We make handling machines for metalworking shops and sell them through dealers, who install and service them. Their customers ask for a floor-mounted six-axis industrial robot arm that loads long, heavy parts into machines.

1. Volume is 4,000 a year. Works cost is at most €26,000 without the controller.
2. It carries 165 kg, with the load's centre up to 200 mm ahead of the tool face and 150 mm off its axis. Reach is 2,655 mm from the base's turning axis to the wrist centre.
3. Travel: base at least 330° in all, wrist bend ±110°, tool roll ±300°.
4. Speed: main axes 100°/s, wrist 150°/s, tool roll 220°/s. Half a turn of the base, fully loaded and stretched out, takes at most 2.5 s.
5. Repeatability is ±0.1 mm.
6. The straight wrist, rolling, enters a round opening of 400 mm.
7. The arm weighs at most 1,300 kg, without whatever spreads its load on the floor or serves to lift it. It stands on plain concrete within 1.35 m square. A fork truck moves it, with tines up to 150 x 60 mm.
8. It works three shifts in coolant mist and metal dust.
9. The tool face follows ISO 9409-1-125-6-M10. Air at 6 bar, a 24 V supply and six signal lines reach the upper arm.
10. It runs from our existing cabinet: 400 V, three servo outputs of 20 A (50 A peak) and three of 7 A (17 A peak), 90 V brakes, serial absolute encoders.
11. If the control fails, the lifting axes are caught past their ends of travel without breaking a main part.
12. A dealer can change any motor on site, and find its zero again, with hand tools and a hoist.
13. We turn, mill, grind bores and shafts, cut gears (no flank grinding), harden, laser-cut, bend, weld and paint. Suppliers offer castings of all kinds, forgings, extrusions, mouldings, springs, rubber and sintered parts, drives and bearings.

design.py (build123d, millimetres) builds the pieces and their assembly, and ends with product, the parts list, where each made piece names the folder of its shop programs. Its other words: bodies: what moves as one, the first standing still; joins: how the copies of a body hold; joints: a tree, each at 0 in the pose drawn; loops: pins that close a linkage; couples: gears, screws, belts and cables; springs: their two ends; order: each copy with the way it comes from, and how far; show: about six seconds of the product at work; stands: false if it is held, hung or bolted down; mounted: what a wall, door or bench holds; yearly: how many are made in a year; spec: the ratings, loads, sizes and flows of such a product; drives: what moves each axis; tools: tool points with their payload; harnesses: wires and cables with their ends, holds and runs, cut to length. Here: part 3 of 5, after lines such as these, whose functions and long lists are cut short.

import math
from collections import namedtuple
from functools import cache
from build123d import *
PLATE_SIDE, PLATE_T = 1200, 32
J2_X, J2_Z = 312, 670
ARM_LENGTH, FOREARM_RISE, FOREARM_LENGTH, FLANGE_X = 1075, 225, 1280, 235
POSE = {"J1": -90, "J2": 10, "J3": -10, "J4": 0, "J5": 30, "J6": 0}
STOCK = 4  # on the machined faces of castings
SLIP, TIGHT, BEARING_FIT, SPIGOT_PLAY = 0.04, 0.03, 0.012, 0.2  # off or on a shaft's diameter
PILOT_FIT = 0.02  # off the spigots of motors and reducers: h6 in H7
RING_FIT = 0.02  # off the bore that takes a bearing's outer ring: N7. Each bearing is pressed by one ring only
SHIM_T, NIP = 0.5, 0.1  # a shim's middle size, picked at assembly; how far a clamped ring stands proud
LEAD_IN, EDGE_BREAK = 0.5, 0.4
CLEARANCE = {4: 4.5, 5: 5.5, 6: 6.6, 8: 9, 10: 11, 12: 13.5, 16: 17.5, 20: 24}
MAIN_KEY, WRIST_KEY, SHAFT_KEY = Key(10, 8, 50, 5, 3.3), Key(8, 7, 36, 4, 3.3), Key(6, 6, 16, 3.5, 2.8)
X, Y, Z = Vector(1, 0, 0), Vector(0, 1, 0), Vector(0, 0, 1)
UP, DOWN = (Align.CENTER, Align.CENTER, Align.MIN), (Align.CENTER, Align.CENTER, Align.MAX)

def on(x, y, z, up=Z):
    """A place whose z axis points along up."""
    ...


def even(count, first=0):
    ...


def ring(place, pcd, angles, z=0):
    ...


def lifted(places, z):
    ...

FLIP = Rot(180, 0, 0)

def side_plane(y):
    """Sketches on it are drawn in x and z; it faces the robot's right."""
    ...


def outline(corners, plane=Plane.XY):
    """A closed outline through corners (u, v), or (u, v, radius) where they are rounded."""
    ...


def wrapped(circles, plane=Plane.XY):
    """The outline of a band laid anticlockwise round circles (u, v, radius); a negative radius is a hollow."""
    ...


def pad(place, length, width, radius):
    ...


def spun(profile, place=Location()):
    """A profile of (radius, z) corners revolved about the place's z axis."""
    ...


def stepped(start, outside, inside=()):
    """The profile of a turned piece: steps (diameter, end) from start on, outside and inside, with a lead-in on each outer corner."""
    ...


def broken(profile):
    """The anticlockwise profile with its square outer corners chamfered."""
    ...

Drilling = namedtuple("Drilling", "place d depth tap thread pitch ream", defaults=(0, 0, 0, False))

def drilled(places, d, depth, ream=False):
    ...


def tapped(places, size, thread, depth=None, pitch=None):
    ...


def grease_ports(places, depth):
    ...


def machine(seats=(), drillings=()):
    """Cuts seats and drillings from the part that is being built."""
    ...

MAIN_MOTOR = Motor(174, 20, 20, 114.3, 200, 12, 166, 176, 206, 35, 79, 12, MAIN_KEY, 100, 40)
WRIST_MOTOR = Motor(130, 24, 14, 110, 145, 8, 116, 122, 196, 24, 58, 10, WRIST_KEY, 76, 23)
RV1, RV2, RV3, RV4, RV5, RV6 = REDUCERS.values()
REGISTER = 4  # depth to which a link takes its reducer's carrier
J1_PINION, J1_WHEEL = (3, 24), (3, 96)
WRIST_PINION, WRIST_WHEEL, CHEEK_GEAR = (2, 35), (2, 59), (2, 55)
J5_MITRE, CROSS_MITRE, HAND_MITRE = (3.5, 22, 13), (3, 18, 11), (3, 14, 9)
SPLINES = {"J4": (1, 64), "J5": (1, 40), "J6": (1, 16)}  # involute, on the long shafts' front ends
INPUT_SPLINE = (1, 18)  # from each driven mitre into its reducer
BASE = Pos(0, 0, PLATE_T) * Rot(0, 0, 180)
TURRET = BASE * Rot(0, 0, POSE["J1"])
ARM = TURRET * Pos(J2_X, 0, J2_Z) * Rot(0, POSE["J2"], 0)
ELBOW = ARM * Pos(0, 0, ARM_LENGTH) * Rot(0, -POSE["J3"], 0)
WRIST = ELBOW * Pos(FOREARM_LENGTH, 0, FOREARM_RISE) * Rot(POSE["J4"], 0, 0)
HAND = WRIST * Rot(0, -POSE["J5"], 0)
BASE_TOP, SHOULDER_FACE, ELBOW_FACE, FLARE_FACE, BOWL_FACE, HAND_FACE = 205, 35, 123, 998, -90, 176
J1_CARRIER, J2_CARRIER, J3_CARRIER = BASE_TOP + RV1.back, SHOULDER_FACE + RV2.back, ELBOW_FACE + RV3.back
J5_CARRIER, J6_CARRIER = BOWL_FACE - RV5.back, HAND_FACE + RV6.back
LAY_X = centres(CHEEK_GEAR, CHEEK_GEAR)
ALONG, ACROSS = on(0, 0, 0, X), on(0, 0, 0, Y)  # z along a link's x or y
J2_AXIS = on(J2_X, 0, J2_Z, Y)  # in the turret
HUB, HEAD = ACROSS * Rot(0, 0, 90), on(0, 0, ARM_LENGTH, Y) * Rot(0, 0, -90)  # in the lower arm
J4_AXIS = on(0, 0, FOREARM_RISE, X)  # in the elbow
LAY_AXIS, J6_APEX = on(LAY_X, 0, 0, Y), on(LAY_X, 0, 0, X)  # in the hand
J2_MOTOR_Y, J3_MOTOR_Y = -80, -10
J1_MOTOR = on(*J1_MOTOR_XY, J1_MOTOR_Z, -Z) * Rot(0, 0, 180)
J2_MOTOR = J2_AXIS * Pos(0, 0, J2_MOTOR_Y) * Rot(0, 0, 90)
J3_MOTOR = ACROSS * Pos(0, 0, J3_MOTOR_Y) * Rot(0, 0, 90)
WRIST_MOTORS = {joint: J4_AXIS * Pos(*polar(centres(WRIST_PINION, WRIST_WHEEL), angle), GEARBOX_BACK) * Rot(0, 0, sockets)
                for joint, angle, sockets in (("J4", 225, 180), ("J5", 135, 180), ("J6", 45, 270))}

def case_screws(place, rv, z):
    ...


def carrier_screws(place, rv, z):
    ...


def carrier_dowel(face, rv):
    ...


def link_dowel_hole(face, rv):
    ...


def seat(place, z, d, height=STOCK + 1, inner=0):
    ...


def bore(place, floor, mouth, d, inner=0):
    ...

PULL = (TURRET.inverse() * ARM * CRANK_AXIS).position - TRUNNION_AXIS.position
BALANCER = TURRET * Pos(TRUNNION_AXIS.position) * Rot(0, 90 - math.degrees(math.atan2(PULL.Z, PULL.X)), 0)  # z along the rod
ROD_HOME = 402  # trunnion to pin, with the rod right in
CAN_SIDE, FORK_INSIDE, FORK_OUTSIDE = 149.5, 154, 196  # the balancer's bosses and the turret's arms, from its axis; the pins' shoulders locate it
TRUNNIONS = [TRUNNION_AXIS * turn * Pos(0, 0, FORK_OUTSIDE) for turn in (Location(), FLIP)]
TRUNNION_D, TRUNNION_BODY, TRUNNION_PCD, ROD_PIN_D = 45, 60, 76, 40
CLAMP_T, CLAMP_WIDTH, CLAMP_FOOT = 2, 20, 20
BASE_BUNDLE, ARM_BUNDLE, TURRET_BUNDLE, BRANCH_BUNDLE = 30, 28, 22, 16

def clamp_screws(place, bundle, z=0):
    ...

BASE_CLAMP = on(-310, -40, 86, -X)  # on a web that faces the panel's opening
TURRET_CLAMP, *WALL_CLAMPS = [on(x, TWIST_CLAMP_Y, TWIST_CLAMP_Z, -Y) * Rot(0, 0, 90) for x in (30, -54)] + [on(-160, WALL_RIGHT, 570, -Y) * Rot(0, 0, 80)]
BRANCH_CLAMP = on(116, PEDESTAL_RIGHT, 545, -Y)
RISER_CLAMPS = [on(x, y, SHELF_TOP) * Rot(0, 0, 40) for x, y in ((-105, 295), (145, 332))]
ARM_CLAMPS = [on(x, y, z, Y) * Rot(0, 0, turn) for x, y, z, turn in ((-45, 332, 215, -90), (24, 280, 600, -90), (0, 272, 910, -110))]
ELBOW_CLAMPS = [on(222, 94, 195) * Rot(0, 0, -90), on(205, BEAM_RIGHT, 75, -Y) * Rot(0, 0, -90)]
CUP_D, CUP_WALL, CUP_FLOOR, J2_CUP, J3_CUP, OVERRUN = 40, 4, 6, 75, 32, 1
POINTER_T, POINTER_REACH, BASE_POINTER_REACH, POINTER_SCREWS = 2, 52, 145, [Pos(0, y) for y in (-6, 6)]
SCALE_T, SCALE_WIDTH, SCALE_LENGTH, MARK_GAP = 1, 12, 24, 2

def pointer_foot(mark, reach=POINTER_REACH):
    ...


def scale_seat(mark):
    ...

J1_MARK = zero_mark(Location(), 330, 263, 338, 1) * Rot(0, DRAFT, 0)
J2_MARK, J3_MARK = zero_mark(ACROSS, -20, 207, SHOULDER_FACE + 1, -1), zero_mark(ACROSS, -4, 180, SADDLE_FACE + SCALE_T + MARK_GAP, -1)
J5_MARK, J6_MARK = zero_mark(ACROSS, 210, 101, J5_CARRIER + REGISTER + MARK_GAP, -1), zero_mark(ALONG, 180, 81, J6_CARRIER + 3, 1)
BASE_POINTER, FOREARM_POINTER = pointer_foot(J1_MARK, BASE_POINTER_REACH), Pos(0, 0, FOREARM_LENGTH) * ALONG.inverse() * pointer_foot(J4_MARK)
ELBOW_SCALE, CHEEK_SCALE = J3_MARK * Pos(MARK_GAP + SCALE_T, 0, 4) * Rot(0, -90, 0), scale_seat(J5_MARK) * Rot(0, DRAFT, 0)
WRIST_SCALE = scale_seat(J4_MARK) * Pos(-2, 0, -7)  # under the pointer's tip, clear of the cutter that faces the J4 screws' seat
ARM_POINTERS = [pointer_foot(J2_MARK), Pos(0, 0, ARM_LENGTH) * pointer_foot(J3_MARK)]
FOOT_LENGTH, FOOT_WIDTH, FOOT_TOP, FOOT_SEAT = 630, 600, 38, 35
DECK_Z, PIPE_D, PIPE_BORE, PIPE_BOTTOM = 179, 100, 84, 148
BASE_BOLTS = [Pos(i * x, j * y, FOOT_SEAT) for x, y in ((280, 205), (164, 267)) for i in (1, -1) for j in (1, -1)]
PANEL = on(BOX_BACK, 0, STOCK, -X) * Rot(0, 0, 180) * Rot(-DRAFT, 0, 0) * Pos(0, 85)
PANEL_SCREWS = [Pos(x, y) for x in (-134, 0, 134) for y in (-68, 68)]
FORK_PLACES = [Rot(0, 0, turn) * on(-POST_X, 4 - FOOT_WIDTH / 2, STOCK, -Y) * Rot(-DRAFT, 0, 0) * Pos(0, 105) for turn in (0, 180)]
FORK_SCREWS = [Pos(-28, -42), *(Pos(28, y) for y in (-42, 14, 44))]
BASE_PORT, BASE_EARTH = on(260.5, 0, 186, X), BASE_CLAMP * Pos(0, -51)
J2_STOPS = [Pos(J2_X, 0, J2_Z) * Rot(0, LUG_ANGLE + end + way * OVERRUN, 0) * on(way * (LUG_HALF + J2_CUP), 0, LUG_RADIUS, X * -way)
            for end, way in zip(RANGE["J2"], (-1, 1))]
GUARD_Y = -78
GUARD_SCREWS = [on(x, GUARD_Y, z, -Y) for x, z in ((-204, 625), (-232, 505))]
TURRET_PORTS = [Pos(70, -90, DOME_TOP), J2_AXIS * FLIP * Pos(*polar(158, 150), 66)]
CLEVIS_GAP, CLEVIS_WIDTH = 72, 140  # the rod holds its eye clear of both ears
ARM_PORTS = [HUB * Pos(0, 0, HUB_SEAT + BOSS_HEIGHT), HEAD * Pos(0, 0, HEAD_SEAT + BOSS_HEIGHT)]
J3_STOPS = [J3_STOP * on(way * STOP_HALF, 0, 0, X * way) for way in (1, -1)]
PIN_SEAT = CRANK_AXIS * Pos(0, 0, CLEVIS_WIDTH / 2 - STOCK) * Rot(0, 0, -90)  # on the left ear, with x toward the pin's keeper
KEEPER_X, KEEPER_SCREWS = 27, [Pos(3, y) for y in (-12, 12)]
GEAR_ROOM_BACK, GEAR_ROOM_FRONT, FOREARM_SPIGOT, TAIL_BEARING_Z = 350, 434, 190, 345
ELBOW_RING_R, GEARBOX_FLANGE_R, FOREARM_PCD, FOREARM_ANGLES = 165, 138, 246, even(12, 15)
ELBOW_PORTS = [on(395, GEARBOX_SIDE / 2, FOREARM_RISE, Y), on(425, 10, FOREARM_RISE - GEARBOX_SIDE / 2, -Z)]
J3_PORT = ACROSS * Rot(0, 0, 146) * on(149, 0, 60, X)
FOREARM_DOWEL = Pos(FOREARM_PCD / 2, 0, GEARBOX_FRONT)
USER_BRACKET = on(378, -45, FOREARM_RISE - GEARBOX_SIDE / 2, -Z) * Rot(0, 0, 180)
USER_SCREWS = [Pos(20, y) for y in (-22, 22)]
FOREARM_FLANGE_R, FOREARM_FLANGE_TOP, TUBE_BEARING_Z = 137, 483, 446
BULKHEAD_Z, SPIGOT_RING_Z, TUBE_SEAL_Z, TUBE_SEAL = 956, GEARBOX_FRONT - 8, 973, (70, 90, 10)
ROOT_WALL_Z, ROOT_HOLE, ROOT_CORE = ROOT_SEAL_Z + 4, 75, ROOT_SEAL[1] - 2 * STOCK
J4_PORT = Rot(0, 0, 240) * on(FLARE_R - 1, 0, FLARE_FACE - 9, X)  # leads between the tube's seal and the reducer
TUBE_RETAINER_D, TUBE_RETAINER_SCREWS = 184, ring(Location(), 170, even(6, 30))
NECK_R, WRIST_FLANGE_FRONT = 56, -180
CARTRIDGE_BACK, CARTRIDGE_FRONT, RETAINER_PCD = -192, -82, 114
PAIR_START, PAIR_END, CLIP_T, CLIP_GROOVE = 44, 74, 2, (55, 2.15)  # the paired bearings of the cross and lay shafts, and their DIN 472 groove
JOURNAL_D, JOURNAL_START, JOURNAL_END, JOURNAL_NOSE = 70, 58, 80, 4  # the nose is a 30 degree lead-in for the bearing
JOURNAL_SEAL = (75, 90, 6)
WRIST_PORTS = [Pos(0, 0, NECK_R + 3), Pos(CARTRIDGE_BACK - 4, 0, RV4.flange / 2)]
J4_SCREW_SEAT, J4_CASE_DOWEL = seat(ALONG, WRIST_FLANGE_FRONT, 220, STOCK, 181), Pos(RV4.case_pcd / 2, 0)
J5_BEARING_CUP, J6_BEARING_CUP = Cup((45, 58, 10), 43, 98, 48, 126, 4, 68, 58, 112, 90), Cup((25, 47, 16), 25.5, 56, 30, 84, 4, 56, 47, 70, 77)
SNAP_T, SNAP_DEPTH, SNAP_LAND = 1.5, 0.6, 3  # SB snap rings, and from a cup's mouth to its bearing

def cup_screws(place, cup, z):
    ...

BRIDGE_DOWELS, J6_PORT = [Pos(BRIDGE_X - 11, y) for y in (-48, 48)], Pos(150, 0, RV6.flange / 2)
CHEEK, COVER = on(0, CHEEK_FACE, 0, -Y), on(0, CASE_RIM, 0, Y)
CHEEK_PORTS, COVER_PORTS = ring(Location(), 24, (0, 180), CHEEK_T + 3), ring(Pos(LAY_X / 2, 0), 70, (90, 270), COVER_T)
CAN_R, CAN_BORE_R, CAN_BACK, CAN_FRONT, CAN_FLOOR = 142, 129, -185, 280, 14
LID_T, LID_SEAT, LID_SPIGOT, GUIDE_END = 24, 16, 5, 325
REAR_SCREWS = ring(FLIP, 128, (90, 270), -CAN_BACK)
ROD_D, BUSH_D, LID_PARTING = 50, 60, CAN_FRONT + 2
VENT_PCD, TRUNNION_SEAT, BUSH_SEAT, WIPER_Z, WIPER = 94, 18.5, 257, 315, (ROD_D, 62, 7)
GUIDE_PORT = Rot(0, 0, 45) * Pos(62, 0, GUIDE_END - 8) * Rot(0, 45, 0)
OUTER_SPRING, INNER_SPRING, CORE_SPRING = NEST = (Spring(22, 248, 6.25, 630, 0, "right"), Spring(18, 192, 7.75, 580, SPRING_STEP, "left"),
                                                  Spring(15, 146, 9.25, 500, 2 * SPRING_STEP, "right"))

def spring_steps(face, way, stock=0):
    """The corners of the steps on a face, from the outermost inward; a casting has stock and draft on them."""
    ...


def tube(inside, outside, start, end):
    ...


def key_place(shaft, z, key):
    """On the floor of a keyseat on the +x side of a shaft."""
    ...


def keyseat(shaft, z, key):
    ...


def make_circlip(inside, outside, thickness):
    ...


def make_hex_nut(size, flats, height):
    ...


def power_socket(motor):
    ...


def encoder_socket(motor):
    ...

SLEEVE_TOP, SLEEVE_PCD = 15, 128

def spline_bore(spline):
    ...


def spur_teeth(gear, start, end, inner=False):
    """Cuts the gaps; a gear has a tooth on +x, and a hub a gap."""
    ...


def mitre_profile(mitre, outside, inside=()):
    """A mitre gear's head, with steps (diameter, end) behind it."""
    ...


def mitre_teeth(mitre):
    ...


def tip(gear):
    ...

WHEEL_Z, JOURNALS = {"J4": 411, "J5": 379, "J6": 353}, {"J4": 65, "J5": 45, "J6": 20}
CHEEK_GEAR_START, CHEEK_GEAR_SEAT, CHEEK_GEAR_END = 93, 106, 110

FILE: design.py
# A long shaft is drawn stock; z runs along J4, from J3. At the rear is the journal of its wheel, up to a shoulder; on J4 the root seal's track follows.
# In front come the track of a seal and a bearing, a cone that leads them on, the hob's run-out and the spline.
# A tube's mouths have seats (diameter, depth) for the bearings and the seal of the next shaft. The J5 spline enters the wrist 5 mm before that of J6.
Quill = namedtuple("Quill", "stock hole start journal tight rear key track front track_end spline spline_start end rear_seat front_seat rear_track_end",
                   defaults=(None, None, None))
J5_TAIL, J5_SOCKET, J6_TAIL, J6_SOCKET = 206, 172, 166, 144  # behind the wrist centre
HOB_D, RUN_OUT, CHIP_ROOM, END_PLAY = 42, 11, 5, 0.5
J5_TUBE_SEAL, J6_SHAFT_SEAL = (45, 55, 4), (20, 32, 7)
QUILLS = {"J4": Quill(71, 53, WHEEL_Z["J4"], JOURNALS["J4"], BEARING_FIT, TUBE_BEARING_Z + 10, 425, TUBE_SEAL[0], TUBE_SEAL_Z - 4, FLARE_FACE - 13,
                      SPLINES["J4"], FLARE_FACE + 5, FLARE_FACE + 32, front_seat=(J5_TUBE_SEAL[1], 12), rear_track_end=ROOT_WALL_Z),
          "J5": Quill(48, 30, WHEEL_Z["J5"], JOURNALS["J5"], TIGHT, 407, 397, J5_TUBE_SEAL[0], FLARE_FACE + 21, FLARE_FACE + 36, SPLINES["J5"], FOREARM_LENGTH - J5_TAIL,
                      1101, (37 + 0.025, 9), (J6_SHAFT_SEAL[1], 15.5)),  # the wheel's press takes the 0.025 out of the rear seat again
          "J6": Quill(24, 0, TAIL_BEARING_Z, JOURNALS["J6"], BEARING_FIT, WHEEL_Z["J5"] + 9, 365, J6_SHAFT_SEAL[0], 1086, 1102,
                      SPLINES["J6"], 1117, FOREARM_LENGTH - J6_SOCKET - END_PLAY)}


def quill_profile(quill):
    journal, stock, track, teeth, hole = (d / 2 for d in (quill.journal + quill.tight, quill.stock, quill.track + BEARING_FIT, tip(quill.spline), quill.hole))
    mouth = lambda seat, z, way: [(seat[0] / 2, z), (seat[0] / 2, z + way * seat[1]), (hole, z + way * seat[1])] if seat else [(hole, z)]
    shoulder = [(track, quill.rear), (track, quill.rear_track_end), (stock, quill.rear_track_end)] if quill.rear_track_end else [(stock, quill.rear)]
    return broken([(journal, quill.start), (journal, quill.rear), *shoulder, (stock, quill.front), (track, quill.front), (track, quill.track_end),
                   (teeth, quill.track_end + 3 * (quill.track / 2 - teeth)), (teeth, quill.end - 3), (teeth - 2.5, quill.end),
                   *mouth(quill.front_seat, quill.end, -1), *mouth(quill.rear_seat, quill.start, 1)[::-1]])


def run_out(quill):
    return tip(quill.spline) - 5 * quill.spline[0], quill.spline_start - RUN_OUT, quill.spline_start


def long_shaft(quill):
    neck, *walls = run_out(quill)
    with BuildPart() as shaft:
        add(spun(quill_profile(quill)))
        add(spun(tube(neck, quill.stock, *walls)), mode=Mode.SUBTRACT)
        spur_teeth(quill.spline, quill.spline_start, quill.end)
        keyseat(quill.journal, quill.key, SHAFT_KEY)
    return shaft.part


def make_j4_tube():
    return long_shaft(QUILLS["J4"])


def make_j5_tube():
    return long_shaft(QUILLS["J5"])


def make_j6_shaft():
    return long_shaft(QUILLS["J6"])


# Each mitre gear has a shim behind it or under its cup, which sets its depth in the mesh.
J6_BEARINGS_Z, J6_CLIP_Z, J5_THREAD_START, J5_DRIVER_BORE = (33, 131), 138 + SHIM_T, 189, 34
RING_RELIEF = (41, 44)  # diameter and end: the 6906's seat bears on its outer ring only, and lets the grease on to the 6805
J5_DRIVER = mitre_profile(J5_MITRE, [(67, -CARTRIDGE_FRONT), (60, J5_TAIL)],
                          [(47 - RING_FIT, 42), RING_RELIEF, (J5_DRIVER_BORE, J6_BEARINGS_Z[1]), (37 - RING_FIT, 140), (spline_bore(SPLINES["J5"]), J5_TAIL)])
J6_DRIVER = mitre_profile(CROSS_MITRE, [(35, J6_BEARINGS_Z[0] - SHIM_T), (30, J6_BEARINGS_Z[1] - 1), (25, J6_TAIL)],
                          [(14, 24), (0, J6_SOCKET), (spline_bore(SPLINES["J6"]), J6_TAIL)])
J6_CLIP_GROOVE = (23.9, J6_CLIP_Z - 0.1, J6_CLIP_Z + 1.2)  # DIN 471 25 x 1.2
GEAR_SHANK, GEAR_SHANK_KEY = [(32, PAIR_START - SHIM_T), (25, PAIR_END - 0.5), (20 - SLIP, CHEEK_GEAR_SEAT - 1)], 92
GEAR_SHANK_HOLE = tapped([Pos(0, 0, CHEEK_GEAR_SEAT - 1)], 8, 17)
CROSS_SHAFT, LAY_SHAFT = mitre_profile(CROSS_MITRE, GEAR_SHANK), mitre_profile(HAND_MITRE, GEAR_SHANK)


def driven_neck(cup):
    """The hob's run-out behind a driven mitre's bearing."""
    start = cup.start + SNAP_LAND + cup.bearing[2] + LEAD_IN
    neck = tip(INPUT_SPLINE) - 5 * INPUT_SPLINE[0]
    rise = (cup.bearing[0] - neck) / 2
    return neck, start, start + math.ceil(math.sqrt(rise * (HOB_D - rise)))


def driven_profile(mitre, cup):
    d, outside, _ = cup.bearing
    return mitre_profile(mitre, [(d + round(0.3 * (outside - d)), cup.start + SNAP_LAND), (d + BEARING_FIT, driven_neck(cup)[1]), (tip(INPUT_SPLINE), cup.spline_end)])


def chip_room(spline, floor):
    """The groove in which a blind spline's broach runs out."""
    return tip(spline) + 1, floor + 1, floor + 1 + CHIP_ROOM


def spline_socket(spline, floor, mouth):
    d, start, end = chip_room(spline, floor)
    add(spun(tube(0, d, start, end)), mode=Mode.SUBTRACT)
    spur_teeth(spline, end, mouth, inner=True)


def make_j5_driving_mitre():
    with BuildPart() as gear:
        add(spun(J5_DRIVER))
        mitre_teeth(J5_MITRE)
        spline_socket(SPLINES["J5"], J5_SOCKET, J5_TAIL)
    return gear.part


def make_j6_driving_mitre():
    with BuildPart() as gear:
        add(spun(J6_DRIVER))
        mitre_teeth(CROSS_MITRE)
        add(spun(tube(J6_CLIP_GROOVE[0], 32, *J6_CLIP_GROOVE[1:])), mode=Mode.SUBTRACT)
        spline_socket(SPLINES["J6"], J6_SOCKET, J6_TAIL)
    return gear.part


def mitre_shaft(mitre, profile, key_z, holes):
    with BuildPart() as gear:
        add(spun(profile))
        mitre_teeth(mitre)
        keyseat(20, key_z, SHAFT_KEY)
        machine(drillings=holes)
    return gear.part


def driven_mitre(mitre, cup):
    neck, *walls = driven_neck(cup)
    with BuildPart() as gear:
        add(spun(driven_profile(mitre, cup)))
        mitre_teeth(mitre)
        add(spun(tube(neck, tip(INPUT_SPLINE) + 2, *walls)), mode=Mode.SUBTRACT)
        spur_teeth(INPUT_SPLINE, walls[1], cup.spline_end)
    return gear.part


def make_j5_driven_mitre():
    return driven_mitre(J5_MITRE, J5_BEARING_CUP)


def make_j6_driven_mitre():
    return driven_mitre(HAND_MITRE, J6_BEARING_CUP)


def make_cross_shaft():
    return mitre_shaft(CROSS_MITRE, CROSS_SHAFT, GEAR_SHANK_KEY, GEAR_SHANK_HOLE)


def make_lay_shaft():
    return mitre_shaft(HAND_MITRE, LAY_SHAFT, GEAR_SHANK_KEY, GEAR_SHANK_HOLE)


# ---------------------------------------------------------------- turned pieces
def turned(profile, seats=(), holes=()):
    with BuildPart() as piece:
        add(spun(profile))
        machine(seats, holes)
    return piece.part


SPACER_LENGTH, PRELOAD, RETAINER_T = 74, 0.02, 6  # the spacers are ground as a pair
INNER_SPACER = stepped(0, [(68, SPACER_LENGTH - PRELOAD)], [(60.1, SPACER_LENGTH - PRELOAD)])
OUTER_SPACER = stepped(0, [(94.9, SPACER_LENGTH)], [(86, SPACER_LENGTH)])
TRACK_R, TRACK_BORE, TRACK_LENGTH = JOURNAL_SEAL[0] / 2, JOURNAL_D - PILOT_FIT - TIGHT, JOURNAL_END - 10 - JOURNAL_START
# The journal's seal runs on this hardened and ground ring, which has a 20 degree lead-in
SEAL_TRACK = broken([(TRACK_BORE / 2, 0), (TRACK_R, 0), (TRACK_R, TRACK_LENGTH - 4), (TRACK_R - 1.5, TRACK_LENGTH), (TRACK_BORE / 2, TRACK_LENGTH)])
RETAINER = stepped(0, [(130, RETAINER_T)], [(86, RETAINER_T)])
RETAINER_HOLES = drilled(ring(Location(), RETAINER_PCD, even(4, 45), RETAINER_T), CLEARANCE[6], RETAINER_T + 1)
PIPE_FOOT, PIPE_TOP = PIPE_BOTTOM + 2, 406
PIPE_OUTSIDE = [corner for corner in stepped(PIPE_FOOT, [(PIPE_D + 3 * TIGHT, DECK_Z + 2), (PIPE_D + 6, DECK_Z + 4), (PIPE_D, PIPE_TOP)]) if corner[0]][:-2]
PIPE = PIPE_OUTSIDE + [(PIPE_D / 2, PIPE_TOP - 8), (PIPE_D / 2 - 2.5, PIPE_TOP),  # DIN 3760 lead-in for the seal
                       (PIPE_BORE / 2 + 4, PIPE_TOP), (PIPE_BORE / 2, PIPE_TOP - 7), (PIPE_BORE / 2, PIPE_FOOT + 7), (PIPE_BORE / 2 + 4, PIPE_FOOT)]  # flared for the cables

# ISO 9409-1-125-6-M10: 160 h8 outside, 80 H7 recess 8 deep, 10 H7 dowel hole. The tool's holes are blind, with 15 mm of thread.
TOOL_FLANGE = stepped(J6_CARRIER - REGISTER, [(160 - SLIP, FLANGE_X)], [(RV6.carrier, J6_CARRIER), (0, FLANGE_X - 8), (80, FLANGE_X)])
TOOL_SCREWS = carrier_screws(Location(), RV6, J6_CARRIER + 6)
TOOL_FLANGE_SEATS = [seat(screw, 0, 14, 14) for screw in TOOL_SCREWS]
TOOL_FLANGE_HOLES = [*drilled(TOOL_SCREWS, CLEARANCE[8], 7), *tapped(ring(Location(), 125, even(6, 30), FLANGE_X), 10, 15, 17.5),
                     *drilled(ring(Location(), 125, [0], FLANGE_X), 10, 12, ream=True), *link_dowel_hole(Pos(0, 0, J6_CARRIER), RV6)]
ZERO_NOTCH, NOTCH_LENGTH = on(0.5 - RV6.flange / 2, 0, (J6_CARRIER - REGISTER + FLANGE_X) / 2, -X), 28  # the root of a V across the rim, under J6's pointer

SEAT_BACK, SEAT_FACE, SEAT_NUT, ROD_SHOULDER, EYE_FOOT, ROD_THREAD = -165, -147, -135, -105, 335, 24
SPRING_SEAT = broken([(32, SEAT_BACK), (112, SEAT_BACK), (126, SEAT_FACE - 6), (126, SEAT_FACE), *spring_steps(SEAT_FACE, 1),
                      (42, ROD_SHOULDER), (ROD_THREAD / 2 + 0.1, ROD_SHOULDER), (ROD_THREAD / 2 + 0.1, SEAT_NUT), (32, SEAT_NUT)])
ROD_END = EYE_FOOT + 30
BALANCER_ROD = stepped(SEAT_BACK + 2, [(ROD_THREAD, ROD_SHOULDER), (ROD_D, EYE_FOOT), (ROD_THREAD, ROD_END)])
ROD_RELIEF = (ROD_THREAD - 3, EYE_FOOT, EYE_FOOT + 4)
BUSH_PLAY = 0.16  # pressing the bush in and the rod's chrome leave 0.08 of it
GUIDE_BUSH = stepped(BUSH_SEAT - 5, [(70, BUSH_SEAT), (BUSH_D + 2 * TIGHT, WIPER_Z - 1)], [(ROD_D + BUSH_PLAY, WIPER_Z - 1)])
BUSH_GROOVE = (BUSH_D - 3, 281, 289)  # takes the nipple's grease round to two holes
BUSH_HOLES = drilled([on(side * BUSH_GROOVE[0] / 2, 0, sum(BUSH_GROOVE[1:]) / 2, X * side) for side in (1, -1)], 4, 6)
TRUNNION_HEAD, THRUST_WASHER, SIDE_PLAY = 10, (TRUNNION_D + 0.2, TRUNNION_BODY - 1, 2), 0.2
TRUNNION_SHOULDER = CAN_SIDE + SIDE_PLAY + THRUST_WASHER[2] - FORK_OUTSIDE
TRUNNION_PIN = stepped(-65, [(TRUNNION_D - SLIP, TRUNNION_SHOULDER), (TRUNNION_BODY - SLIP, 0), (92, TRUNNION_HEAD)])
TRUNNION_GREASE_WAY = [*grease_ports([Pos(0, 0, TRUNNION_HEAD)], 68), *drilled([on(TRUNNION_D / 2, 0, -56, X)], 4, 20)]
TRUNNION_PIN_HOLES = drilled(ring(Location(), TRUNNION_PCD, even(4, 45), TRUNNION_HEAD), CLEARANCE[8], TRUNNION_HEAD + 1)
PIN_END, PIN_MIDDLE, KEEPER_T, KEEPER_WIDTH = 11, STOCK - CLEVIS_WIDTH / 2, 5, 24
ROD_PIN = stepped(STOCK - CLEVIS_WIDTH, [(ROD_PIN_D - SLIP, PIN_END)])
PIN_SLOT, PIN_SLOT_WIDTH = on(KEEPER_X - KEEPER_WIDTH / 2 - 0.2, 0, KEEPER_T / 2, X), KEEPER_T + 0.4  # the keeper holds it against sliding and turning
PIN_GREASE_WAY = [*grease_ports([Pos(0, 0, PIN_END)], PIN_END - PIN_MIDDLE + 3), *drilled([on(ROD_PIN_D / 2, 0, PIN_MIDDLE, X)], 4, 18)]


STOP_CUP_HOLES = drilled([FLIP], CLEARANCE[10], CUP_FLOOR + 1)


def stop_cup_profile(height):
    return stepped(0, [(CUP_D, height)], [(0, CUP_FLOOR), (CUP_D - 2 * CUP_WALL, height)])


def make_j2_stop_cup():
    return turned(stop_cup_profile(J2_CUP), holes=STOP_CUP_HOLES)


def make_j3_stop_cup():
    return turned(stop_cup_profile(J3_CUP), holes=STOP_CUP_HOLES)


def cup_back(cup):
    return cup.floor + SHIM_T + cup.flange_t


def bearing_cup_profile(cup):
    """The teeth press the bearing onto the lip at its back."""
    _, outside, width = cup.bearing
    return stepped(cup.start, [(cup.pilot - PILOT_FIT, cup.floor + SHIM_T), (cup.flange, cup_back(cup)), (cup.hub, cup.end)],
                   [(outside, cup.start + SNAP_LAND + width), (outside - 5, cup.end)])


def snap_groove(cup):
    return cup.bearing[1] + 2 * SNAP_DEPTH, cup.start + SNAP_LAND - SNAP_T, cup.start + SNAP_LAND + 0.1


def bearing_cup_holes(cup):
    """For its screws, and where it has a web for the grease."""
    web = ring(Location(), (cup.pilot + cup.hub) / 2, even(4), cup_back(cup)) * (cup.pilot > cup.hub)
    return drilled(cup_screws(Location(), cup, cup_back(cup)), CLEARANCE[5], cup.flange_t + 1) + drilled(web, 8, cup_back(cup) - cup.start + 1)


def bearing_cup(cup):
    with BuildPart() as piece:
        add(spun(bearing_cup_profile(cup)))
        add(spun(tube(0, *snap_groove(cup))), mode=Mode.SUBTRACT)
        machine(drillings=bearing_cup_holes(cup))
    return piece.part


def make_j5_bearing_cup():
    return bearing_cup(J5_BEARING_CUP)


def make_j6_bearing_cup():
    return bearing_cup(J6_BEARING_CUP)


def make_snap_ring(cup):
    groove, z, _ = snap_groove(cup)
    return Pos(0, 0, z) * make_circlip(groove - 4.6, groove, SNAP_T)


def make_seal_track():
    return turned(SEAL_TRACK)


def make_inner_spacer():
    return turned(INNER_SPACER)


def make_outer_spacer():
    return turned(OUTER_SPACER)


def make_bearing_retainer():
    return turned(RETAINER, holes=RETAINER_HOLES)


def make_cable_pipe():
    return turned(PIPE)


def make_tool_flange():
    with BuildPart() as flange:
        add(turned(TOOL_FLANGE, TOOL_FLANGE_SEATS, TOOL_FLANGE_HOLES))
        extrude(outline([(0, 0), (1, 1), (-1, 1)], Plane(ZERO_NOTCH * Rot(90, 0, 0))), NOTCH_LENGTH / 2, both=True, mode=Mode.SUBTRACT)
    return flange.part


def make_spring_seat():
    return turned(SPRING_SEAT)


def make_balancer_rod():
    with BuildPart() as rod:
        add(spun(BALANCER_ROD))
        add(spun(tube(ROD_RELIEF[0], ROD_THREAD + 2, *ROD_RELIEF[1:])), mode=Mode.SUBTRACT)
    return rod.part


def make_guide_bush():
    with BuildPart() as bush:
        add(spun(GUIDE_BUSH))
        add(spun(tube(BUSH_GROOVE[0], BUSH_D + 2, *BUSH_GROOVE[1:])), mode=Mode.SUBTRACT)
        machine(drillings=BUSH_HOLES)
    return bush.part


def make_trunnion_pin():
    return turned(TRUNNION_PIN, holes=TRUNNION_PIN_HOLES + TRUNNION_GREASE_WAY)


def make_rod_pin():
    with BuildPart() as pin:
        add(spun(ROD_PIN))
        with Locations(PIN_SLOT):
            Box(ROD_PIN_D, PIN_SLOT_WIDTH, 10, align=UP, mode=Mode.SUBTRACT)
        machine(drillings=PIN_GREASE_WAY)
    return pin.part


EYE_WIDTH, EYE_BORE = CLEVIS_GAP - 10, 47
EYE_SEATS = [seat(FLIP, -EYE_FOOT, 96, 7), bore(on(0, 0, ROD_HOME, Y), -EYE_WIDTH / 2 - 1, EYE_WIDTH / 2, EYE_BORE - RING_FIT)]
EYE_SCREW = on(0, EYE_WIDTH / 2, EYE_FOOT + 17, Y)  # locks the rod

EYE_HOLES = [*tapped([Pos(0, 0, EYE_FOOT) * FLIP], ROD_THREAD, 33, 36, pitch=2), *tapped([EYE_SCREW], 8, 22)]


@cache
def eye_form():
    with BuildPart() as form:
        extrude(wrapped([(0, ROD_HOME, 40), (-21, EYE_FOOT + 3, 8), (21, EYE_FOOT + 3, 8)], Plane.XZ), EYE_WIDTH / 2, both=True, taper=2)
        fillet(form.edges().group_by(Axis.Y)[0] + form.edges().group_by(Axis.Y)[-1], 5)
        add(spun([(0, -EYE_WIDTH / 2), (21, -EYE_WIDTH / 2), (19.5, 0), (21, EYE_WIDTH / 2), (0, EYE_WIDTH / 2)], on(0, 0, ROD_HOME, Y)), mode=Mode.SUBTRACT)
    return form.part


def make_rod_eye():
    with BuildPart() as eye:
        add(eye_form())
        machine(EYE_SEATS, EYE_HOLES)
    return eye.part


def spring_fitted(spring):
    return round(CAN_FRONT - LID_SPIGOT - SEAT_FACE - 2 * spring.step + ROD_HOME - PULL.length, 2)


def coil_spring(spring):
    return turned(tube(spring.outside - 2 * spring.wire, spring.outside, 0, spring_fitted(spring)))


def make_outer_spring():
    return coil_spring(OUTER_SPRING)


def make_inner_spring():
    return coil_spring(INNER_SPRING)


def make_core_spring():
    return coil_spring(CORE_SPRING)


# ---------------------------------------------------------------- plate, sheet and tube
# A flat piece: corners of its outline, round holes (place, diameter) and windows (place, width, height).
Flat = namedtuple("Flat", "thickness corners holes windows", defaults=((),))
WINDOW_RADIUS = 2


def rectangle(width, height, radius):
    return [(i * width / 2, j * height / 2, radius) for i, j in ((-1, -1), (1, -1), (1, 1), (-1, 1))]


def flat_piece(flat, drillings=()):
    with BuildPart() as piece:
        with BuildSketch():
            add(outline(flat.corners))
            for place, d in flat.holes:
                with Locations(place):
                    Circle(d / 2, mode=Mode.SUBTRACT)
            for place, width, height in flat.windows:
                with Locations(place):
                    RectangleRounded(width, height, WINDOW_RADIUS, mode=Mode.SUBTRACT)
        extrude(amount=flat.thickness)
        machine(drillings=drillings)
    return piece.part


FLOOR_PLATE, PLATE_CHAMFER = Flat(PLATE_T, rectangle(PLATE_SIDE, PLATE_SIDE, 10), ()), 1
ANCHOR_D, ANCHORS = 22, [Pos(x, y, PLATE_T) for x in (-545, 545) for y in (-520, -175, 175, 520)]
PLATE_EYES = ring(Location(), 480, even(4, 45), PLATE_T)  # under the base, to hold the plate for chamfering
FLOOR_PLATE_HOLES = [*tapped(lifted(BASE_BOLTS, PLATE_T - FOOT_SEAT), 20, PLATE_T + 5), *drilled(ANCHORS, ANCHOR_D, PLATE_T + 2),
                     *drilled(PLATE_EYES, CLEARANCE[6], PLATE_T + 2)]


def make_floor_plate():
    with BuildPart() as plate:
        add(flat_piece(FLOOR_PLATE, FLOOR_PLATE_HOLES))
        chamfer(plate.faces().sort_by(Axis.Z)[-1].outer_wire().edges(), PLATE_CHAMFER)
        chamfer(plate.faces().sort_by(Axis.Z)[-1].edges().filter_by(GeomType.CIRCLE).group_by(SortBy.RADIUS)[-1], LEAD_IN)  # the anchors' holes
    return plate.part


FORK_PLATE = Flat(20, rectangle(96, 124, 6), ())
FORK_PLATE_HOLES = drilled(lifted(FORK_SCREWS, FORK_PLATE.thickness), CLEARANCE[12], FORK_PLATE.thickness + 1)
BoxTube = namedtuple("BoxTube", "width height wall radius length")
FORK_NECK, FORK_POCKET = (45, 45, 56), BoxTube(100, 200, 12.5, 19, 100)  # 130 MPa under half the robot's weight
WELD_LAND = 9  # round the neck, on plate and pocket, for fillets of 7; the screws' heads stand 6 off their toes
NECK_PLACE = Pos(FORK_PLATE.corners[0][0] + WELD_LAND + FORK_NECK[0] / 2, 25, FORK_PLATE.thickness)
POCKET_PLACE = NECK_PLACE * on(FORK_NECK[0] / 2 + WELD_LAND - FORK_POCKET.length, 0, FORK_NECK[2] + FORK_POCKET.height / 2, X)


def box_tube(section):
    with BuildPart() as piece:
        with BuildSketch():
            RectangleRounded(section.width, section.height, section.radius)
            offset(amount=-section.wall, mode=Mode.SUBTRACT)
        extrude(amount=section.length)
    return piece.part


def make_fork_plate():
    return flat_piece(FORK_PLATE, FORK_PLATE_HOLES)


def make_fork_neck():
    with BuildPart() as neck:
        Box(*FORK_NECK, align=UP)
    return neck.part


def make_fork_pocket():
    return box_tube(FORK_POCKET)


SHEET_T, PANEL_T = 3, 5
PANEL_SOCKETS, BATTERY_PLACE = [Pos(-95, 0), Pos(-43, 0)], Pos(70, 0)
PANEL_SIGNAL, PANEL_AIR, PANEL_FUSE, PANEL_EARTH = (Pos(3, y) for y in (14, -14, -42, 42))
SOCKET_PITCHES = (103, 83)  # Han 16 B and Han 10 B bulkhead housings, for the motors and the encoders
SOCKET_SCREWS = {pitch: [Pos(i * 16, j * pitch / 2) for i in (-1, 1) for j in (-1, 1)] for pitch in SOCKET_PITCHES}
BATTERY_SCREWS = [Pos(i * 25, j * 47) for i in (-1, 1) for j in (-1, 1)]
PANEL_FITTINGS = [*(socket * screw for socket, pitch in zip(PANEL_SOCKETS, SOCKET_PITCHES) for screw in SOCKET_SCREWS[pitch]),
                  *(BATTERY_PLACE * screw for screw in BATTERY_SCREWS)]
PANEL_FLAT = Flat(PANEL_T, rectangle(292, 158, 6), [(screw, CLEARANCE[6]) for screw in PANEL_SCREWS] + [(place, 16.4) for place in (PANEL_SIGNAL, PANEL_AIR, PANEL_FUSE)],
                  [(socket, 36, pitch - 17) for socket, pitch in zip(PANEL_SOCKETS, SOCKET_PITCHES)] + [(BATTERY_PLACE, 78, 78)])
PANEL_HOLES = [*tapped(lifted(PANEL_FITTINGS, PANEL_T), 4, PANEL_T + 2), *tapped(lifted([PANEL_EARTH], PANEL_T), 6, PANEL_T + 3)]


def make_connector_panel():
    return flat_piece(PANEL_FLAT, PANEL_HOLES)


KEEPER_FLAT = Flat(KEEPER_T, rectangle(KEEPER_WIDTH, 44, 4), [(screw, CLEARANCE[8]) for screw in KEEPER_SCREWS])
TUBE_RETAINER = Flat(5, (), [(Location(), 80)] + [(screw, CLEARANCE[6]) for screw in TUBE_RETAINER_SCREWS])  # clamps the J4 tube's bearing


def make_pin_keeper():
    return flat_piece(KEEPER_FLAT)


def flat_disc(flat, outside):
    t = flat.thickness
    return turned(tube(0, outside, 0, t), holes=[Drilling(place * Pos(0, 0, t), d, t) for place, d in flat.holes])


def make_tube_retainer():
    return flat_disc(TUBE_RETAINER, TUBE_RETAINER_D)


def cup_shim_flat(cup):
    return Flat(SHIM_T, (), [(Location(), cup.pilot + 1)] + [(screw, CLEARANCE[5]) for screw in cup_screws(Location(), cup, 0)])


def make_j5_cup_shim():  # cut in a set of thicknesses, as is the next
    return flat_disc(cup_shim_flat(J5_BEARING_CUP), J5_BEARING_CUP.flange)


def make_j6_cup_shim():
    return flat_disc(cup_shim_flat(J6_BEARING_CUP), J6_BEARING_CUP.flange)


def pointer_flat(reach):
    corners = [(-6, -11, 3), (8, -11, 20), (reach - 6, -4), (reach, 0), (reach - 6, 4), (8, 11, 20), (-6, 11, 3)]
    return Flat(POINTER_T, corners, [(screw, CLEARANCE[4]) for screw in POINTER_SCREWS])


def make_zero_pointer():
    return flat_piece(pointer_flat(POINTER_REACH))


def make_base_pointer():
    return flat_piece(pointer_flat(BASE_POINTER_REACH))


SCALE_FLAT, TICK_WIDTH, TICK_DEPTH = Flat(SCALE_T, rectangle(SCALE_WIDTH, SCALE_LENGTH, 1), ()), 0.15, 0.3
TICKS = [(Pos(0.5 - SCALE_WIDTH / 2, 2 * k, SCALE_T), 5 if k else 10) for k in range(-5, 6)]  # start and length; the long one is zero


def make_zero_scale():
    with BuildPart() as plate:
        add(flat_piece(SCALE_FLAT))
        for start, length in TICKS:
            with Locations(start):
                Box(length, TICK_WIDTH, TICK_DEPTH, align=(Align.MIN, Align.CENTER, Align.MAX), mode=Mode.SUBTRACT)
    return plate.part


REAR_COVER_D = 170


def make_balancer_cover():
    return turned(tube(0, REAR_COVER_D, CAN_BACK - SHEET_T, CAN_BACK), holes=drilled(lifted(REAR_SCREWS, SHEET_T), CLEARANCE[6], SHEET_T))


def flanged_piece(flat, leg, leg_holes=()):
    """A flat piece whose edge on the y axis is folded up into a leg; its holes are (y, height, diameter)."""
    t = flat.thickness
    start, end = sorted(corner[1] for corner in flat.corners if corner[0] == 0)
    with BuildPart() as piece:
        add(flat_piece(flat))
        extrude(outline([(1, 0), (1, t), (-t, t, t), (-t, leg), (-2 * t, leg), (-2 * t, 0, 2 * t)], side_plane(end)), end - start)
        machine(drillings=[Drilling(on(-t, y, z, X), d, t) for y, z, d in leg_holes])
    return piece.part


GUARD = on(-345, GUARD_Y - SHEET_T, 473, Y) * Rot(0, 0, 22)
GUARD_LEG, GUARD_TIE_HOLE = 28, Pos(66, -265)
GUARD_FLAT = Flat(SHEET_T, [(0, 0), (12, 0), (76, 24, 15), (158, -35, 15), (138, -190, 30), (80, -290, 15), (12, -256), (0, -256)],
                  [(Pos(*tuple((GUARD.inverse() * screw).position)[:2]), CLEARANCE[8]) for screw in GUARD_SCREWS] + [(GUARD_TIE_HOLE, CLEARANCE[6])])
USER_LEG, USER_HOLES = 56, [(y, 38, 16.4) for y in (-17, 17)]
USER_FLAT = Flat(SHEET_T, [(0, -36), (32, -36, 5), (32, 36, 5), (0, 36)], [(screw, CLEARANCE[6]) for screw in USER_SCREWS])


def make_cable_guard():
    return flanged_piece(GUARD_FLAT, GUARD_LEG)


def make_user_bracket():
    return flanged_piece(USER_FLAT, USER_LEG, USER_HOLES)


def clamp_crown(bundle):
    return bundle / 2 - 1.5


def cable_clamp(bundle):
    t, inner, foot = CLAMP_T, bundle / 2, bundle / 2 + CLAMP_T + CLAMP_FOOT
    under = [(foot, 0), (inner, 0, 2 * t), (inner, bundle, clamp_crown(bundle))]
    over = [(inner + t, bundle + t, clamp_crown(bundle) + t), (inner + t, t, t), (foot, t)]
    other = lambda corners: [(-y, *rest) for y, *rest in corners[::-1]]
    with BuildPart() as clamp:
        extrude(outline(under + other(under) + other(over) + over, Plane.YZ), CLAMP_WIDTH / 2, both=True)
        machine(drillings=drilled(clamp_screws(Location(), bundle, t), CLEARANCE[6], t))
    return clamp.part


def make_base_clamp():
    return cable_clamp(BASE_BUNDLE)


def make_arm_clamp():
    return cable_clamp(ARM_BUNDLE)


def make_turret_clamp():
    return cable_clamp(TURRET_BUNDLE)


def make_branch_clamp():
    return cable_clamp(BRANCH_BUNDLE)


# ---------------------------------------------------------------- fittings on the panels, all
FITTING_T, SOCKET_BACK, BATTERY_BACK, BULKHEAD_BACK, FUSE_BACK = 4, -16, -52, -14, -32
CELLS = [Pos(i * 17.5, j * 17.5, BATTERY_BACK + 3) for i in (-1, 1) for j in (-1, 1)]
BATTERY_TOP = BATTERY_BACK + 3 + 61.5


def make_panel_socket(pitch):
    with BuildPart() as socket:
        extrude(pad(Location(), 43, pitch + 10, 5), FITTING_T)
        extrude(pad(Location(), 43, pitch - 10, 5), 28)
        extrude(pad(Location(), 34, pitch - 19, 2), SOCKET_BACK)
        extrude(pad(Pos(0, 0, 28), 35, pitch - 18, 2), -14, mode=Mode.SUBTRACT)
        with Locations((0, 0, 18)):
            Cylinder(3, pitch - 2, rotation=(90, 0, 0))
        machine(drillings=drilled(lifted(SOCKET_SCREWS[pitch], FITTING_T), CLEARANCE[4], FITTING_T))
    return socket.part


def make_battery_case():
    with BuildPart() as case:
        extrude(pad(Location(), 86, 106, 6), FITTING_T)
        extrude(pad(Pos(0, 0, BATTERY_BACK), 76, 76, 14), BATTERY_TOP - BATTERY_BACK)
        with Locations(*CELLS):
            Cylinder(17.15, 70, align=UP, mode=Mode.SUBTRACT)
        machine(drillings=drilled(lifted(BATTERY_SCREWS, FITTING_T), CLEARANCE[4], FITTING_T) + drilled([Pos(0, 0, BATTERY_TOP)], 4, 12))
    return case.part


def make_battery_lid():
    return flat_piece(Flat(FITTING_T, rectangle(76, 76, 14), [(Location(), CLEARANCE[4])]))


def make_cell():  # IEC LR20
    return spun(stepped(0, [(34.2, 60), (9, 61.5)]))


def make_fuse_holder():
    with BuildPart() as holder:
        add(spun(stepped(FUSE_BACK, [(13, BULKHEAD_BACK), (16, 5), (15, 16)])))
        add(make_hex_nut(16, 19, 5))
    return holder.part


def make_bulkhead(hole):
    """An M16 x 1.5 panel fitting: the user's M12 socket, or a union for 8 mm hose."""
    with BuildPart() as fitting:
        add(spun(stepped(BULKHEAD_BACK, [(16, 5), (14, 18)], [(5, 4), (hole, 18)] if hole else [(0, 8), (11, 18)])))
        add(make_hex_nut(16, 19, 5))
    return fitting.part


# ---------------------------------------------------------------- where the drives stand
def meshed(fixed, fixed_teeth, free, free_teeth, pitch_point):
    """The free gear's place, turned about its axis until its teeth stand in the fixed gear's gaps."""
    local = [(place.inverse() * Pos(pitch_point)).position for place in (fixed, free)]
    angles = [math.degrees(math.atan2(point.Y, point.X)) for point in local]
    ways = [axis_of(place).cross(pitch_point - place.position) for place in (fixed, free)]
    phase = math.copysign(1, ways[0].dot(ways[1])) * angles[0] * fixed_teeth + 180
    return free * Rot(0, 0, (angles[1] - phase / free_teeth) % (360 / free_teeth))


def spur_mesh(fixed, fixed_gear, free, free_gear):
    toward = (fixed.inverse() * free).position
    point = (fixed * Pos(Vector(toward.X, toward.Y).normalized() * fixed_gear[0] * fixed_gear[1] / 2)).position
    return meshed(fixed, fixed_gear[1], free, free_gear[1], point)


def mitre_mesh(fixed, free, mitre):
    return meshed(fixed, mitre[1], free, mitre[1], fixed.position + axis_of(fixed) + axis_of(free))


def axis_of(place):
    return place.z_axis.direction


MOTORS = {"J1": TURRET * J1_MOTOR, "J2": TURRET * J2_MOTOR, "J3": ELBOW * J3_MOTOR, **{joint: ELBOW * place for joint, place in WRIST_MOTORS.items()}}
MAIN_AXES, WRIST_AXES = ("J1", "J2", "J3"), ("J4", "J5", "J6")
FOREARM = ELBOW * J4_AXIS
CARTRIDGE, J5_AXIS, J6_AXIS = WRIST * ALONG * FLIP, WRIST * ACROSS * FLIP, HAND * ALONG
FLANGE = J6_AXIS * Rot(0, 0, POSE["J6"])

CASES = {"J1": BASE * Pos(0, 0, J1_CARRIER), "J2": TURRET * J2_AXIS * Rot(0, 0, 90) * Pos(0, 0, J2_CARRIER), "J3": ELBOW * ACROSS * Pos(0, 0, J3_CARRIER),
         "J4": CARTRIDGE * Pos(0, 0, FOREARM_LENGTH - FLARE_FACE), "J5": J5_AXIS * Pos(0, 0, -J5_CARRIER), "J6": J6_AXIS * Pos(0, 0, J6_CARRIER)}
CARRIERS = {"J1": TURRET * Pos(0, 0, J1_CARRIER), "J2": ARM * HUB * Pos(0, 0, J2_CARRIER), "J3": ARM * HEAD * Pos(0, 0, J3_CARRIER),
            "J4": FOREARM * Pos(0, 0, FLARE_FACE) * FLIP, "J5": HAND * CHEEK * Pos(0, 0, REGISTER), "J6": FLANGE * Pos(0, 0, J6_CARRIER)}
CENTRE = CARRIERS["J1"] * Pos(0, 0, SLEEVE_TOP)
J5_WHEEL = mitre_mesh(CARTRIDGE, J5_AXIS, J5_MITRE)
CROSS = mitre_mesh(CARTRIDGE, WRIST * ACROSS, CROSS_MITRE)
LAY = spur_mesh(CROSS, CHEEK_GEAR, HAND * LAY_AXIS, CHEEK_GEAR)
J6_WHEEL = mitre_mesh(LAY, HAND * J6_APEX, HAND_MITRE)
ROTORS = {**MOTORS, "J1": spur_mesh(CENTRE, J1_WHEEL, MOTORS["J1"], J1_PINION),
          **{joint: spur_mesh(FOREARM, WRIST_WHEEL, MOTORS[joint], WRIST_PINION) for joint in WRIST_AXES}}
INPUTS = {"J1": CARRIERS["J1"], "J2": MOTORS["J2"] * Pos(0, 0, J2_CARRIER - J2_MOTOR_Y), "J3": MOTORS["J3"] * Pos(0, 0, J3_CARRIER - J3_MOTOR_Y),
          "J4": CARRIERS["J4"], "J5": J5_WHEEL * Pos(0, 0, -J5_CARRIER), "J6": J6_WHEEL * Pos(0, 0, J6_CARRIER - LAY_X)}
PLUG_TURNS = {"J1": 45, "J2": 45, "J3": 135, "J4": 0, "J5": 45, "J6": 225}


def motor_of(joint):
    return MAIN_MOTOR if joint in MAIN_AXES else WRIST_MOTOR


def main(places, inside=Location()):
    return [places[joint] * inside for joint in MAIN_AXES]


def small(places, inside=Location()):
    return [places[joint] * inside for joint in WRIST_AXES]


def within(frames, places):
    return [frame * place for frame in (frames if isinstance(frames, list) else [frames]) for place in places]


def along(frame, *heights):
    return [frame * Pos(0, 0, z) for z in heights]


POWER_PLUGS = {joint: place * power_socket(motor_of(joint)) * Rot(0, 0, 90 if joint == "J1" else PLUG_TURNS[joint]) for joint, place in MOTORS.items()}
ENCODER_PLUGS = {joint: place * encoder_socket(motor_of(joint)) * Rot(0, 0, PLUG_TURNS[joint]) for joint, place in MOTORS.items()}
PANEL_FRONT = BASE * PANEL * Pos(0, 0, PANEL_T)
EARTH = BASE * PANEL * PANEL_EARTH * FLIP
FORKS = within(BASE, FORK_PLACES)
USER_SIGNAL, USER_AIR = (ELBOW * USER_BRACKET * on(-2 * SHEET_T, y, z, -X) for y, z, _ in USER_HOLES)
SIGNAL_SOCKETS, AIR_UNIONS = [PANEL_FRONT * PANEL_SIGNAL, USER_SIGNAL], [PANEL_FRONT * PANEL_AIR, USER_AIR]
PANEL_NUTS = within(BASE * PANEL, [PANEL_SIGNAL, PANEL_AIR, PANEL_FUSE]) + lifted([USER_SIGNAL, USER_AIR], -SHEET_T)
CLAMPS = {"Base clamp": (BASE_BUNDLE, [BASE * BASE_CLAMP]), "Turret clamp": (TURRET_BUNDLE, [TURRET * TURRET_CLAMP]),
          "Branch clamp": (BRANCH_BUNDLE, [TURRET * BRANCH_CLAMP]),
          "Arm clamp": (ARM_BUNDLE, within(TURRET, WALL_CLAMPS + RISER_CLAMPS) + within(ARM, ARM_CLAMPS) + within(ELBOW, ELBOW_CLAMPS))}
# Grease for each reducer and for the gearbox goes in at a nipple and comes out at a plug beyond the gears. The balancer's pivots and guide have nipples too.
NIPPLES = [*within(TURRET, TURRET_PORTS), ARM * ARM_PORTS[1], ELBOW * ELBOW_PORTS[0], HAND * CHEEK * CHEEK_PORTS[0], HAND * COVER * COVER_PORTS[0],
           *lifted(within(TURRET, TRUNNIONS), TRUNNION_HEAD), ARM * PIN_SEAT * Pos(0, 0, PIN_END), BALANCER * GUIDE_PORT, FOREARM * J4_PORT]
GREASE_PLUGS = [BASE * BASE_PORT, ARM * ARM_PORTS[0], ELBOW * J3_PORT, ELBOW * ELBOW_PORTS[1], WRIST * WRIST_PORTS[0], HAND * J6_PORT,
                HAND * CHEEK * CHEEK_PORTS[1], HAND * COVER * COVER_PORTS[1], WRIST * WRIST_PORTS[1]]
DOWELS = {16: [carrier_dowel(CARRIERS["J2"], RV2), carrier_dowel(CARRIERS["J1"], RV1)],
          10: [carrier_dowel(CARRIERS["J3"], RV3), FOREARM * FOREARM_DOWEL, carrier_dowel(CARRIERS["J4"], RV4),
               carrier_dowel(CARRIERS["J5"], RV5), HAND * CHEEK * BRIDGE_DOWELS[0] * Rot(0, 0, 90)],
          8: [carrier_dowel(CARRIERS["J6"], RV6), CASES["J4"] * J4_CASE_DOWEL * Pos(0, 0, -RV4.back) * FLIP]}
STOPS = within(TURRET, J2_STOPS) + within(ARM, J3_STOPS)
POINTERS = [BASE * BASE_POINTER, *within(ARM, ARM_POINTERS), FOREARM * FOREARM_POINTER, WRIST * pointer_foot(J5_MARK), HAND * pointer_foot(J6_MARK)]
SCALES = [TURRET * scale_seat(J1_MARK), TURRET * Pos(J2_X, 0, J2_Z) * scale_seat(J2_MARK), ELBOW * ELBOW_SCALE, WRIST * WRIST_SCALE, HAND * CHEEK_SCALE]
BEARING_CUPS = {"J5": (J5_AXIS, J5_BEARING_CUP), "J6": (HAND * J6_APEX, J6_BEARING_CUP)}
J4_WASHER, J4_SCREWS = (8.4, 15, 1.6), case_screws(WRIST * ALONG, RV4, WRIST_FLANGE_FRONT)
BASE_WASHER, FOREARM_WASHER, EARTH_WASHER, SHIM = (21, 37, 3), (13, 24, 2.5), (6.4, 11, 0.7), (20.1, 26, 1)
FOREARM_SCREWS = ring(FOREARM, FOREARM_PCD, FOREARM_ANGLES, FOREARM_FLANGE_TOP)
SHAFT_KEYS = [*(FOREARM * key_place(quill.journal, quill.key, SHAFT_KEY) for quill in QUILLS.values()),
              *(place * key_place(20, GEAR_SHANK_KEY, SHAFT_KEY) for place in (CROSS, LAY))]
TUBE_RETAINER_PLACE = FOREARM * Pos(0, 0, TUBE_BEARING_Z) * FLIP

MESH_SHIMS = {  # by bore: outside, places
    25: (32, lifted([CROSS, LAY], PAIR_START - SHIM_T) + along(CARTRIDGE, J6_CLIP_Z - SHIM_T)),
    30: (35, along(CARTRIDGE, J6_BEARINGS_Z[0] - SHIM_T)),
    45: (52, lifted([CROSS, LAY], PAIR_END)),  # these take the play from under the circlips
    86: (95, along(CARTRIDGE, -CARTRIDGE_FRONT - SHIM_T, -CARTRIDGE_BACK)),
}

BEARINGS = {  # bore, outside, width; places
    "6813": ((65, 85, 10), along(FOREARM, TUBE_BEARING_Z)),
    "6709": ((45, 55, 6), along(FOREARM, QUILLS["J5"].front)),
    "6904": ((20, 37, 9), along(FOREARM, WHEEL_Z["J5"])),
    "6804": ((20, 32, 7), along(FOREARM, TAIL_BEARING_Z, QUILLS["J6"].front)),
    "7012": ((60, 95, 18), along(CARTRIDGE, -CARTRIDGE_FRONT, -CARTRIDGE_BACK - 18)),
    "6906": ((30, 47, 9), along(CARTRIDGE, J6_BEARINGS_Z[0])),
    "6805": ((25, 37, 7), along(CARTRIDGE, J6_BEARINGS_Z[1])),
    "7205": ((25, 52, 15), along(CROSS, PAIR_START, PAIR_START + 15) + along(LAY, PAIR_START, PAIR_START + 15)),
    "6814": ((70, 90, 10), along(CROSS, JOURNAL_END - 10)),
    **{number: (cup.bearing, along(apex, cup.start + SNAP_LAND)) for number, (apex, cup) in zip(("3809", "3005"), BEARING_CUPS.values())},
}

SCREWS = {  # ISO 4762, class 12.9: size, length, places
    "Base bolt": (20, 65, lifted(within(BASE, BASE_BOLTS), BASE_WASHER[2])),
    "Fork screw": (12, 40, lifted(within(FORKS, FORK_SCREWS), FORK_PLATE.thickness)),
    "Panel screw": (6, 16, within(PANEL_FRONT, PANEL_SCREWS)),
    "Earth screw": (6, 20, [EARTH]),  # its free end takes the earth lead from the cabinet
    "Base earth screw": (6, 10, lifted([BASE * BASE_EARTH], EARTH_WASHER[2])),
    "Fitting screw": (4, 10, lifted(within(PANEL_FRONT, PANEL_FITTINGS + [BATTERY_PLACE * Pos(0, 0, BATTERY_TOP)]), FITTING_T)),
    **{f"{joint} case screw": (rv.case_screw, length, case_screws(CASES[joint], rv, -rv.front))
       for joint, rv, length in (("J1", RV1, 80), ("J2", RV2, 45), ("J3", RV3, 45), ("J5", RV5, 30), ("J6", RV6, 30))},
    "J4 case screw": (8, 50, lifted(J4_SCREWS, J4_WASHER[2])),
    "Cup screw": (5, 12, [screw for apex, cup in BEARING_CUPS.values() for screw in cup_screws(apex, cup, cup_back(cup))]),
    "Stop screw": (10, 20, lifted(STOPS, CUP_FLOOR)),
    "Pointer screw": (4, 8, lifted(within(POINTERS, POINTER_SCREWS), POINTER_T)),
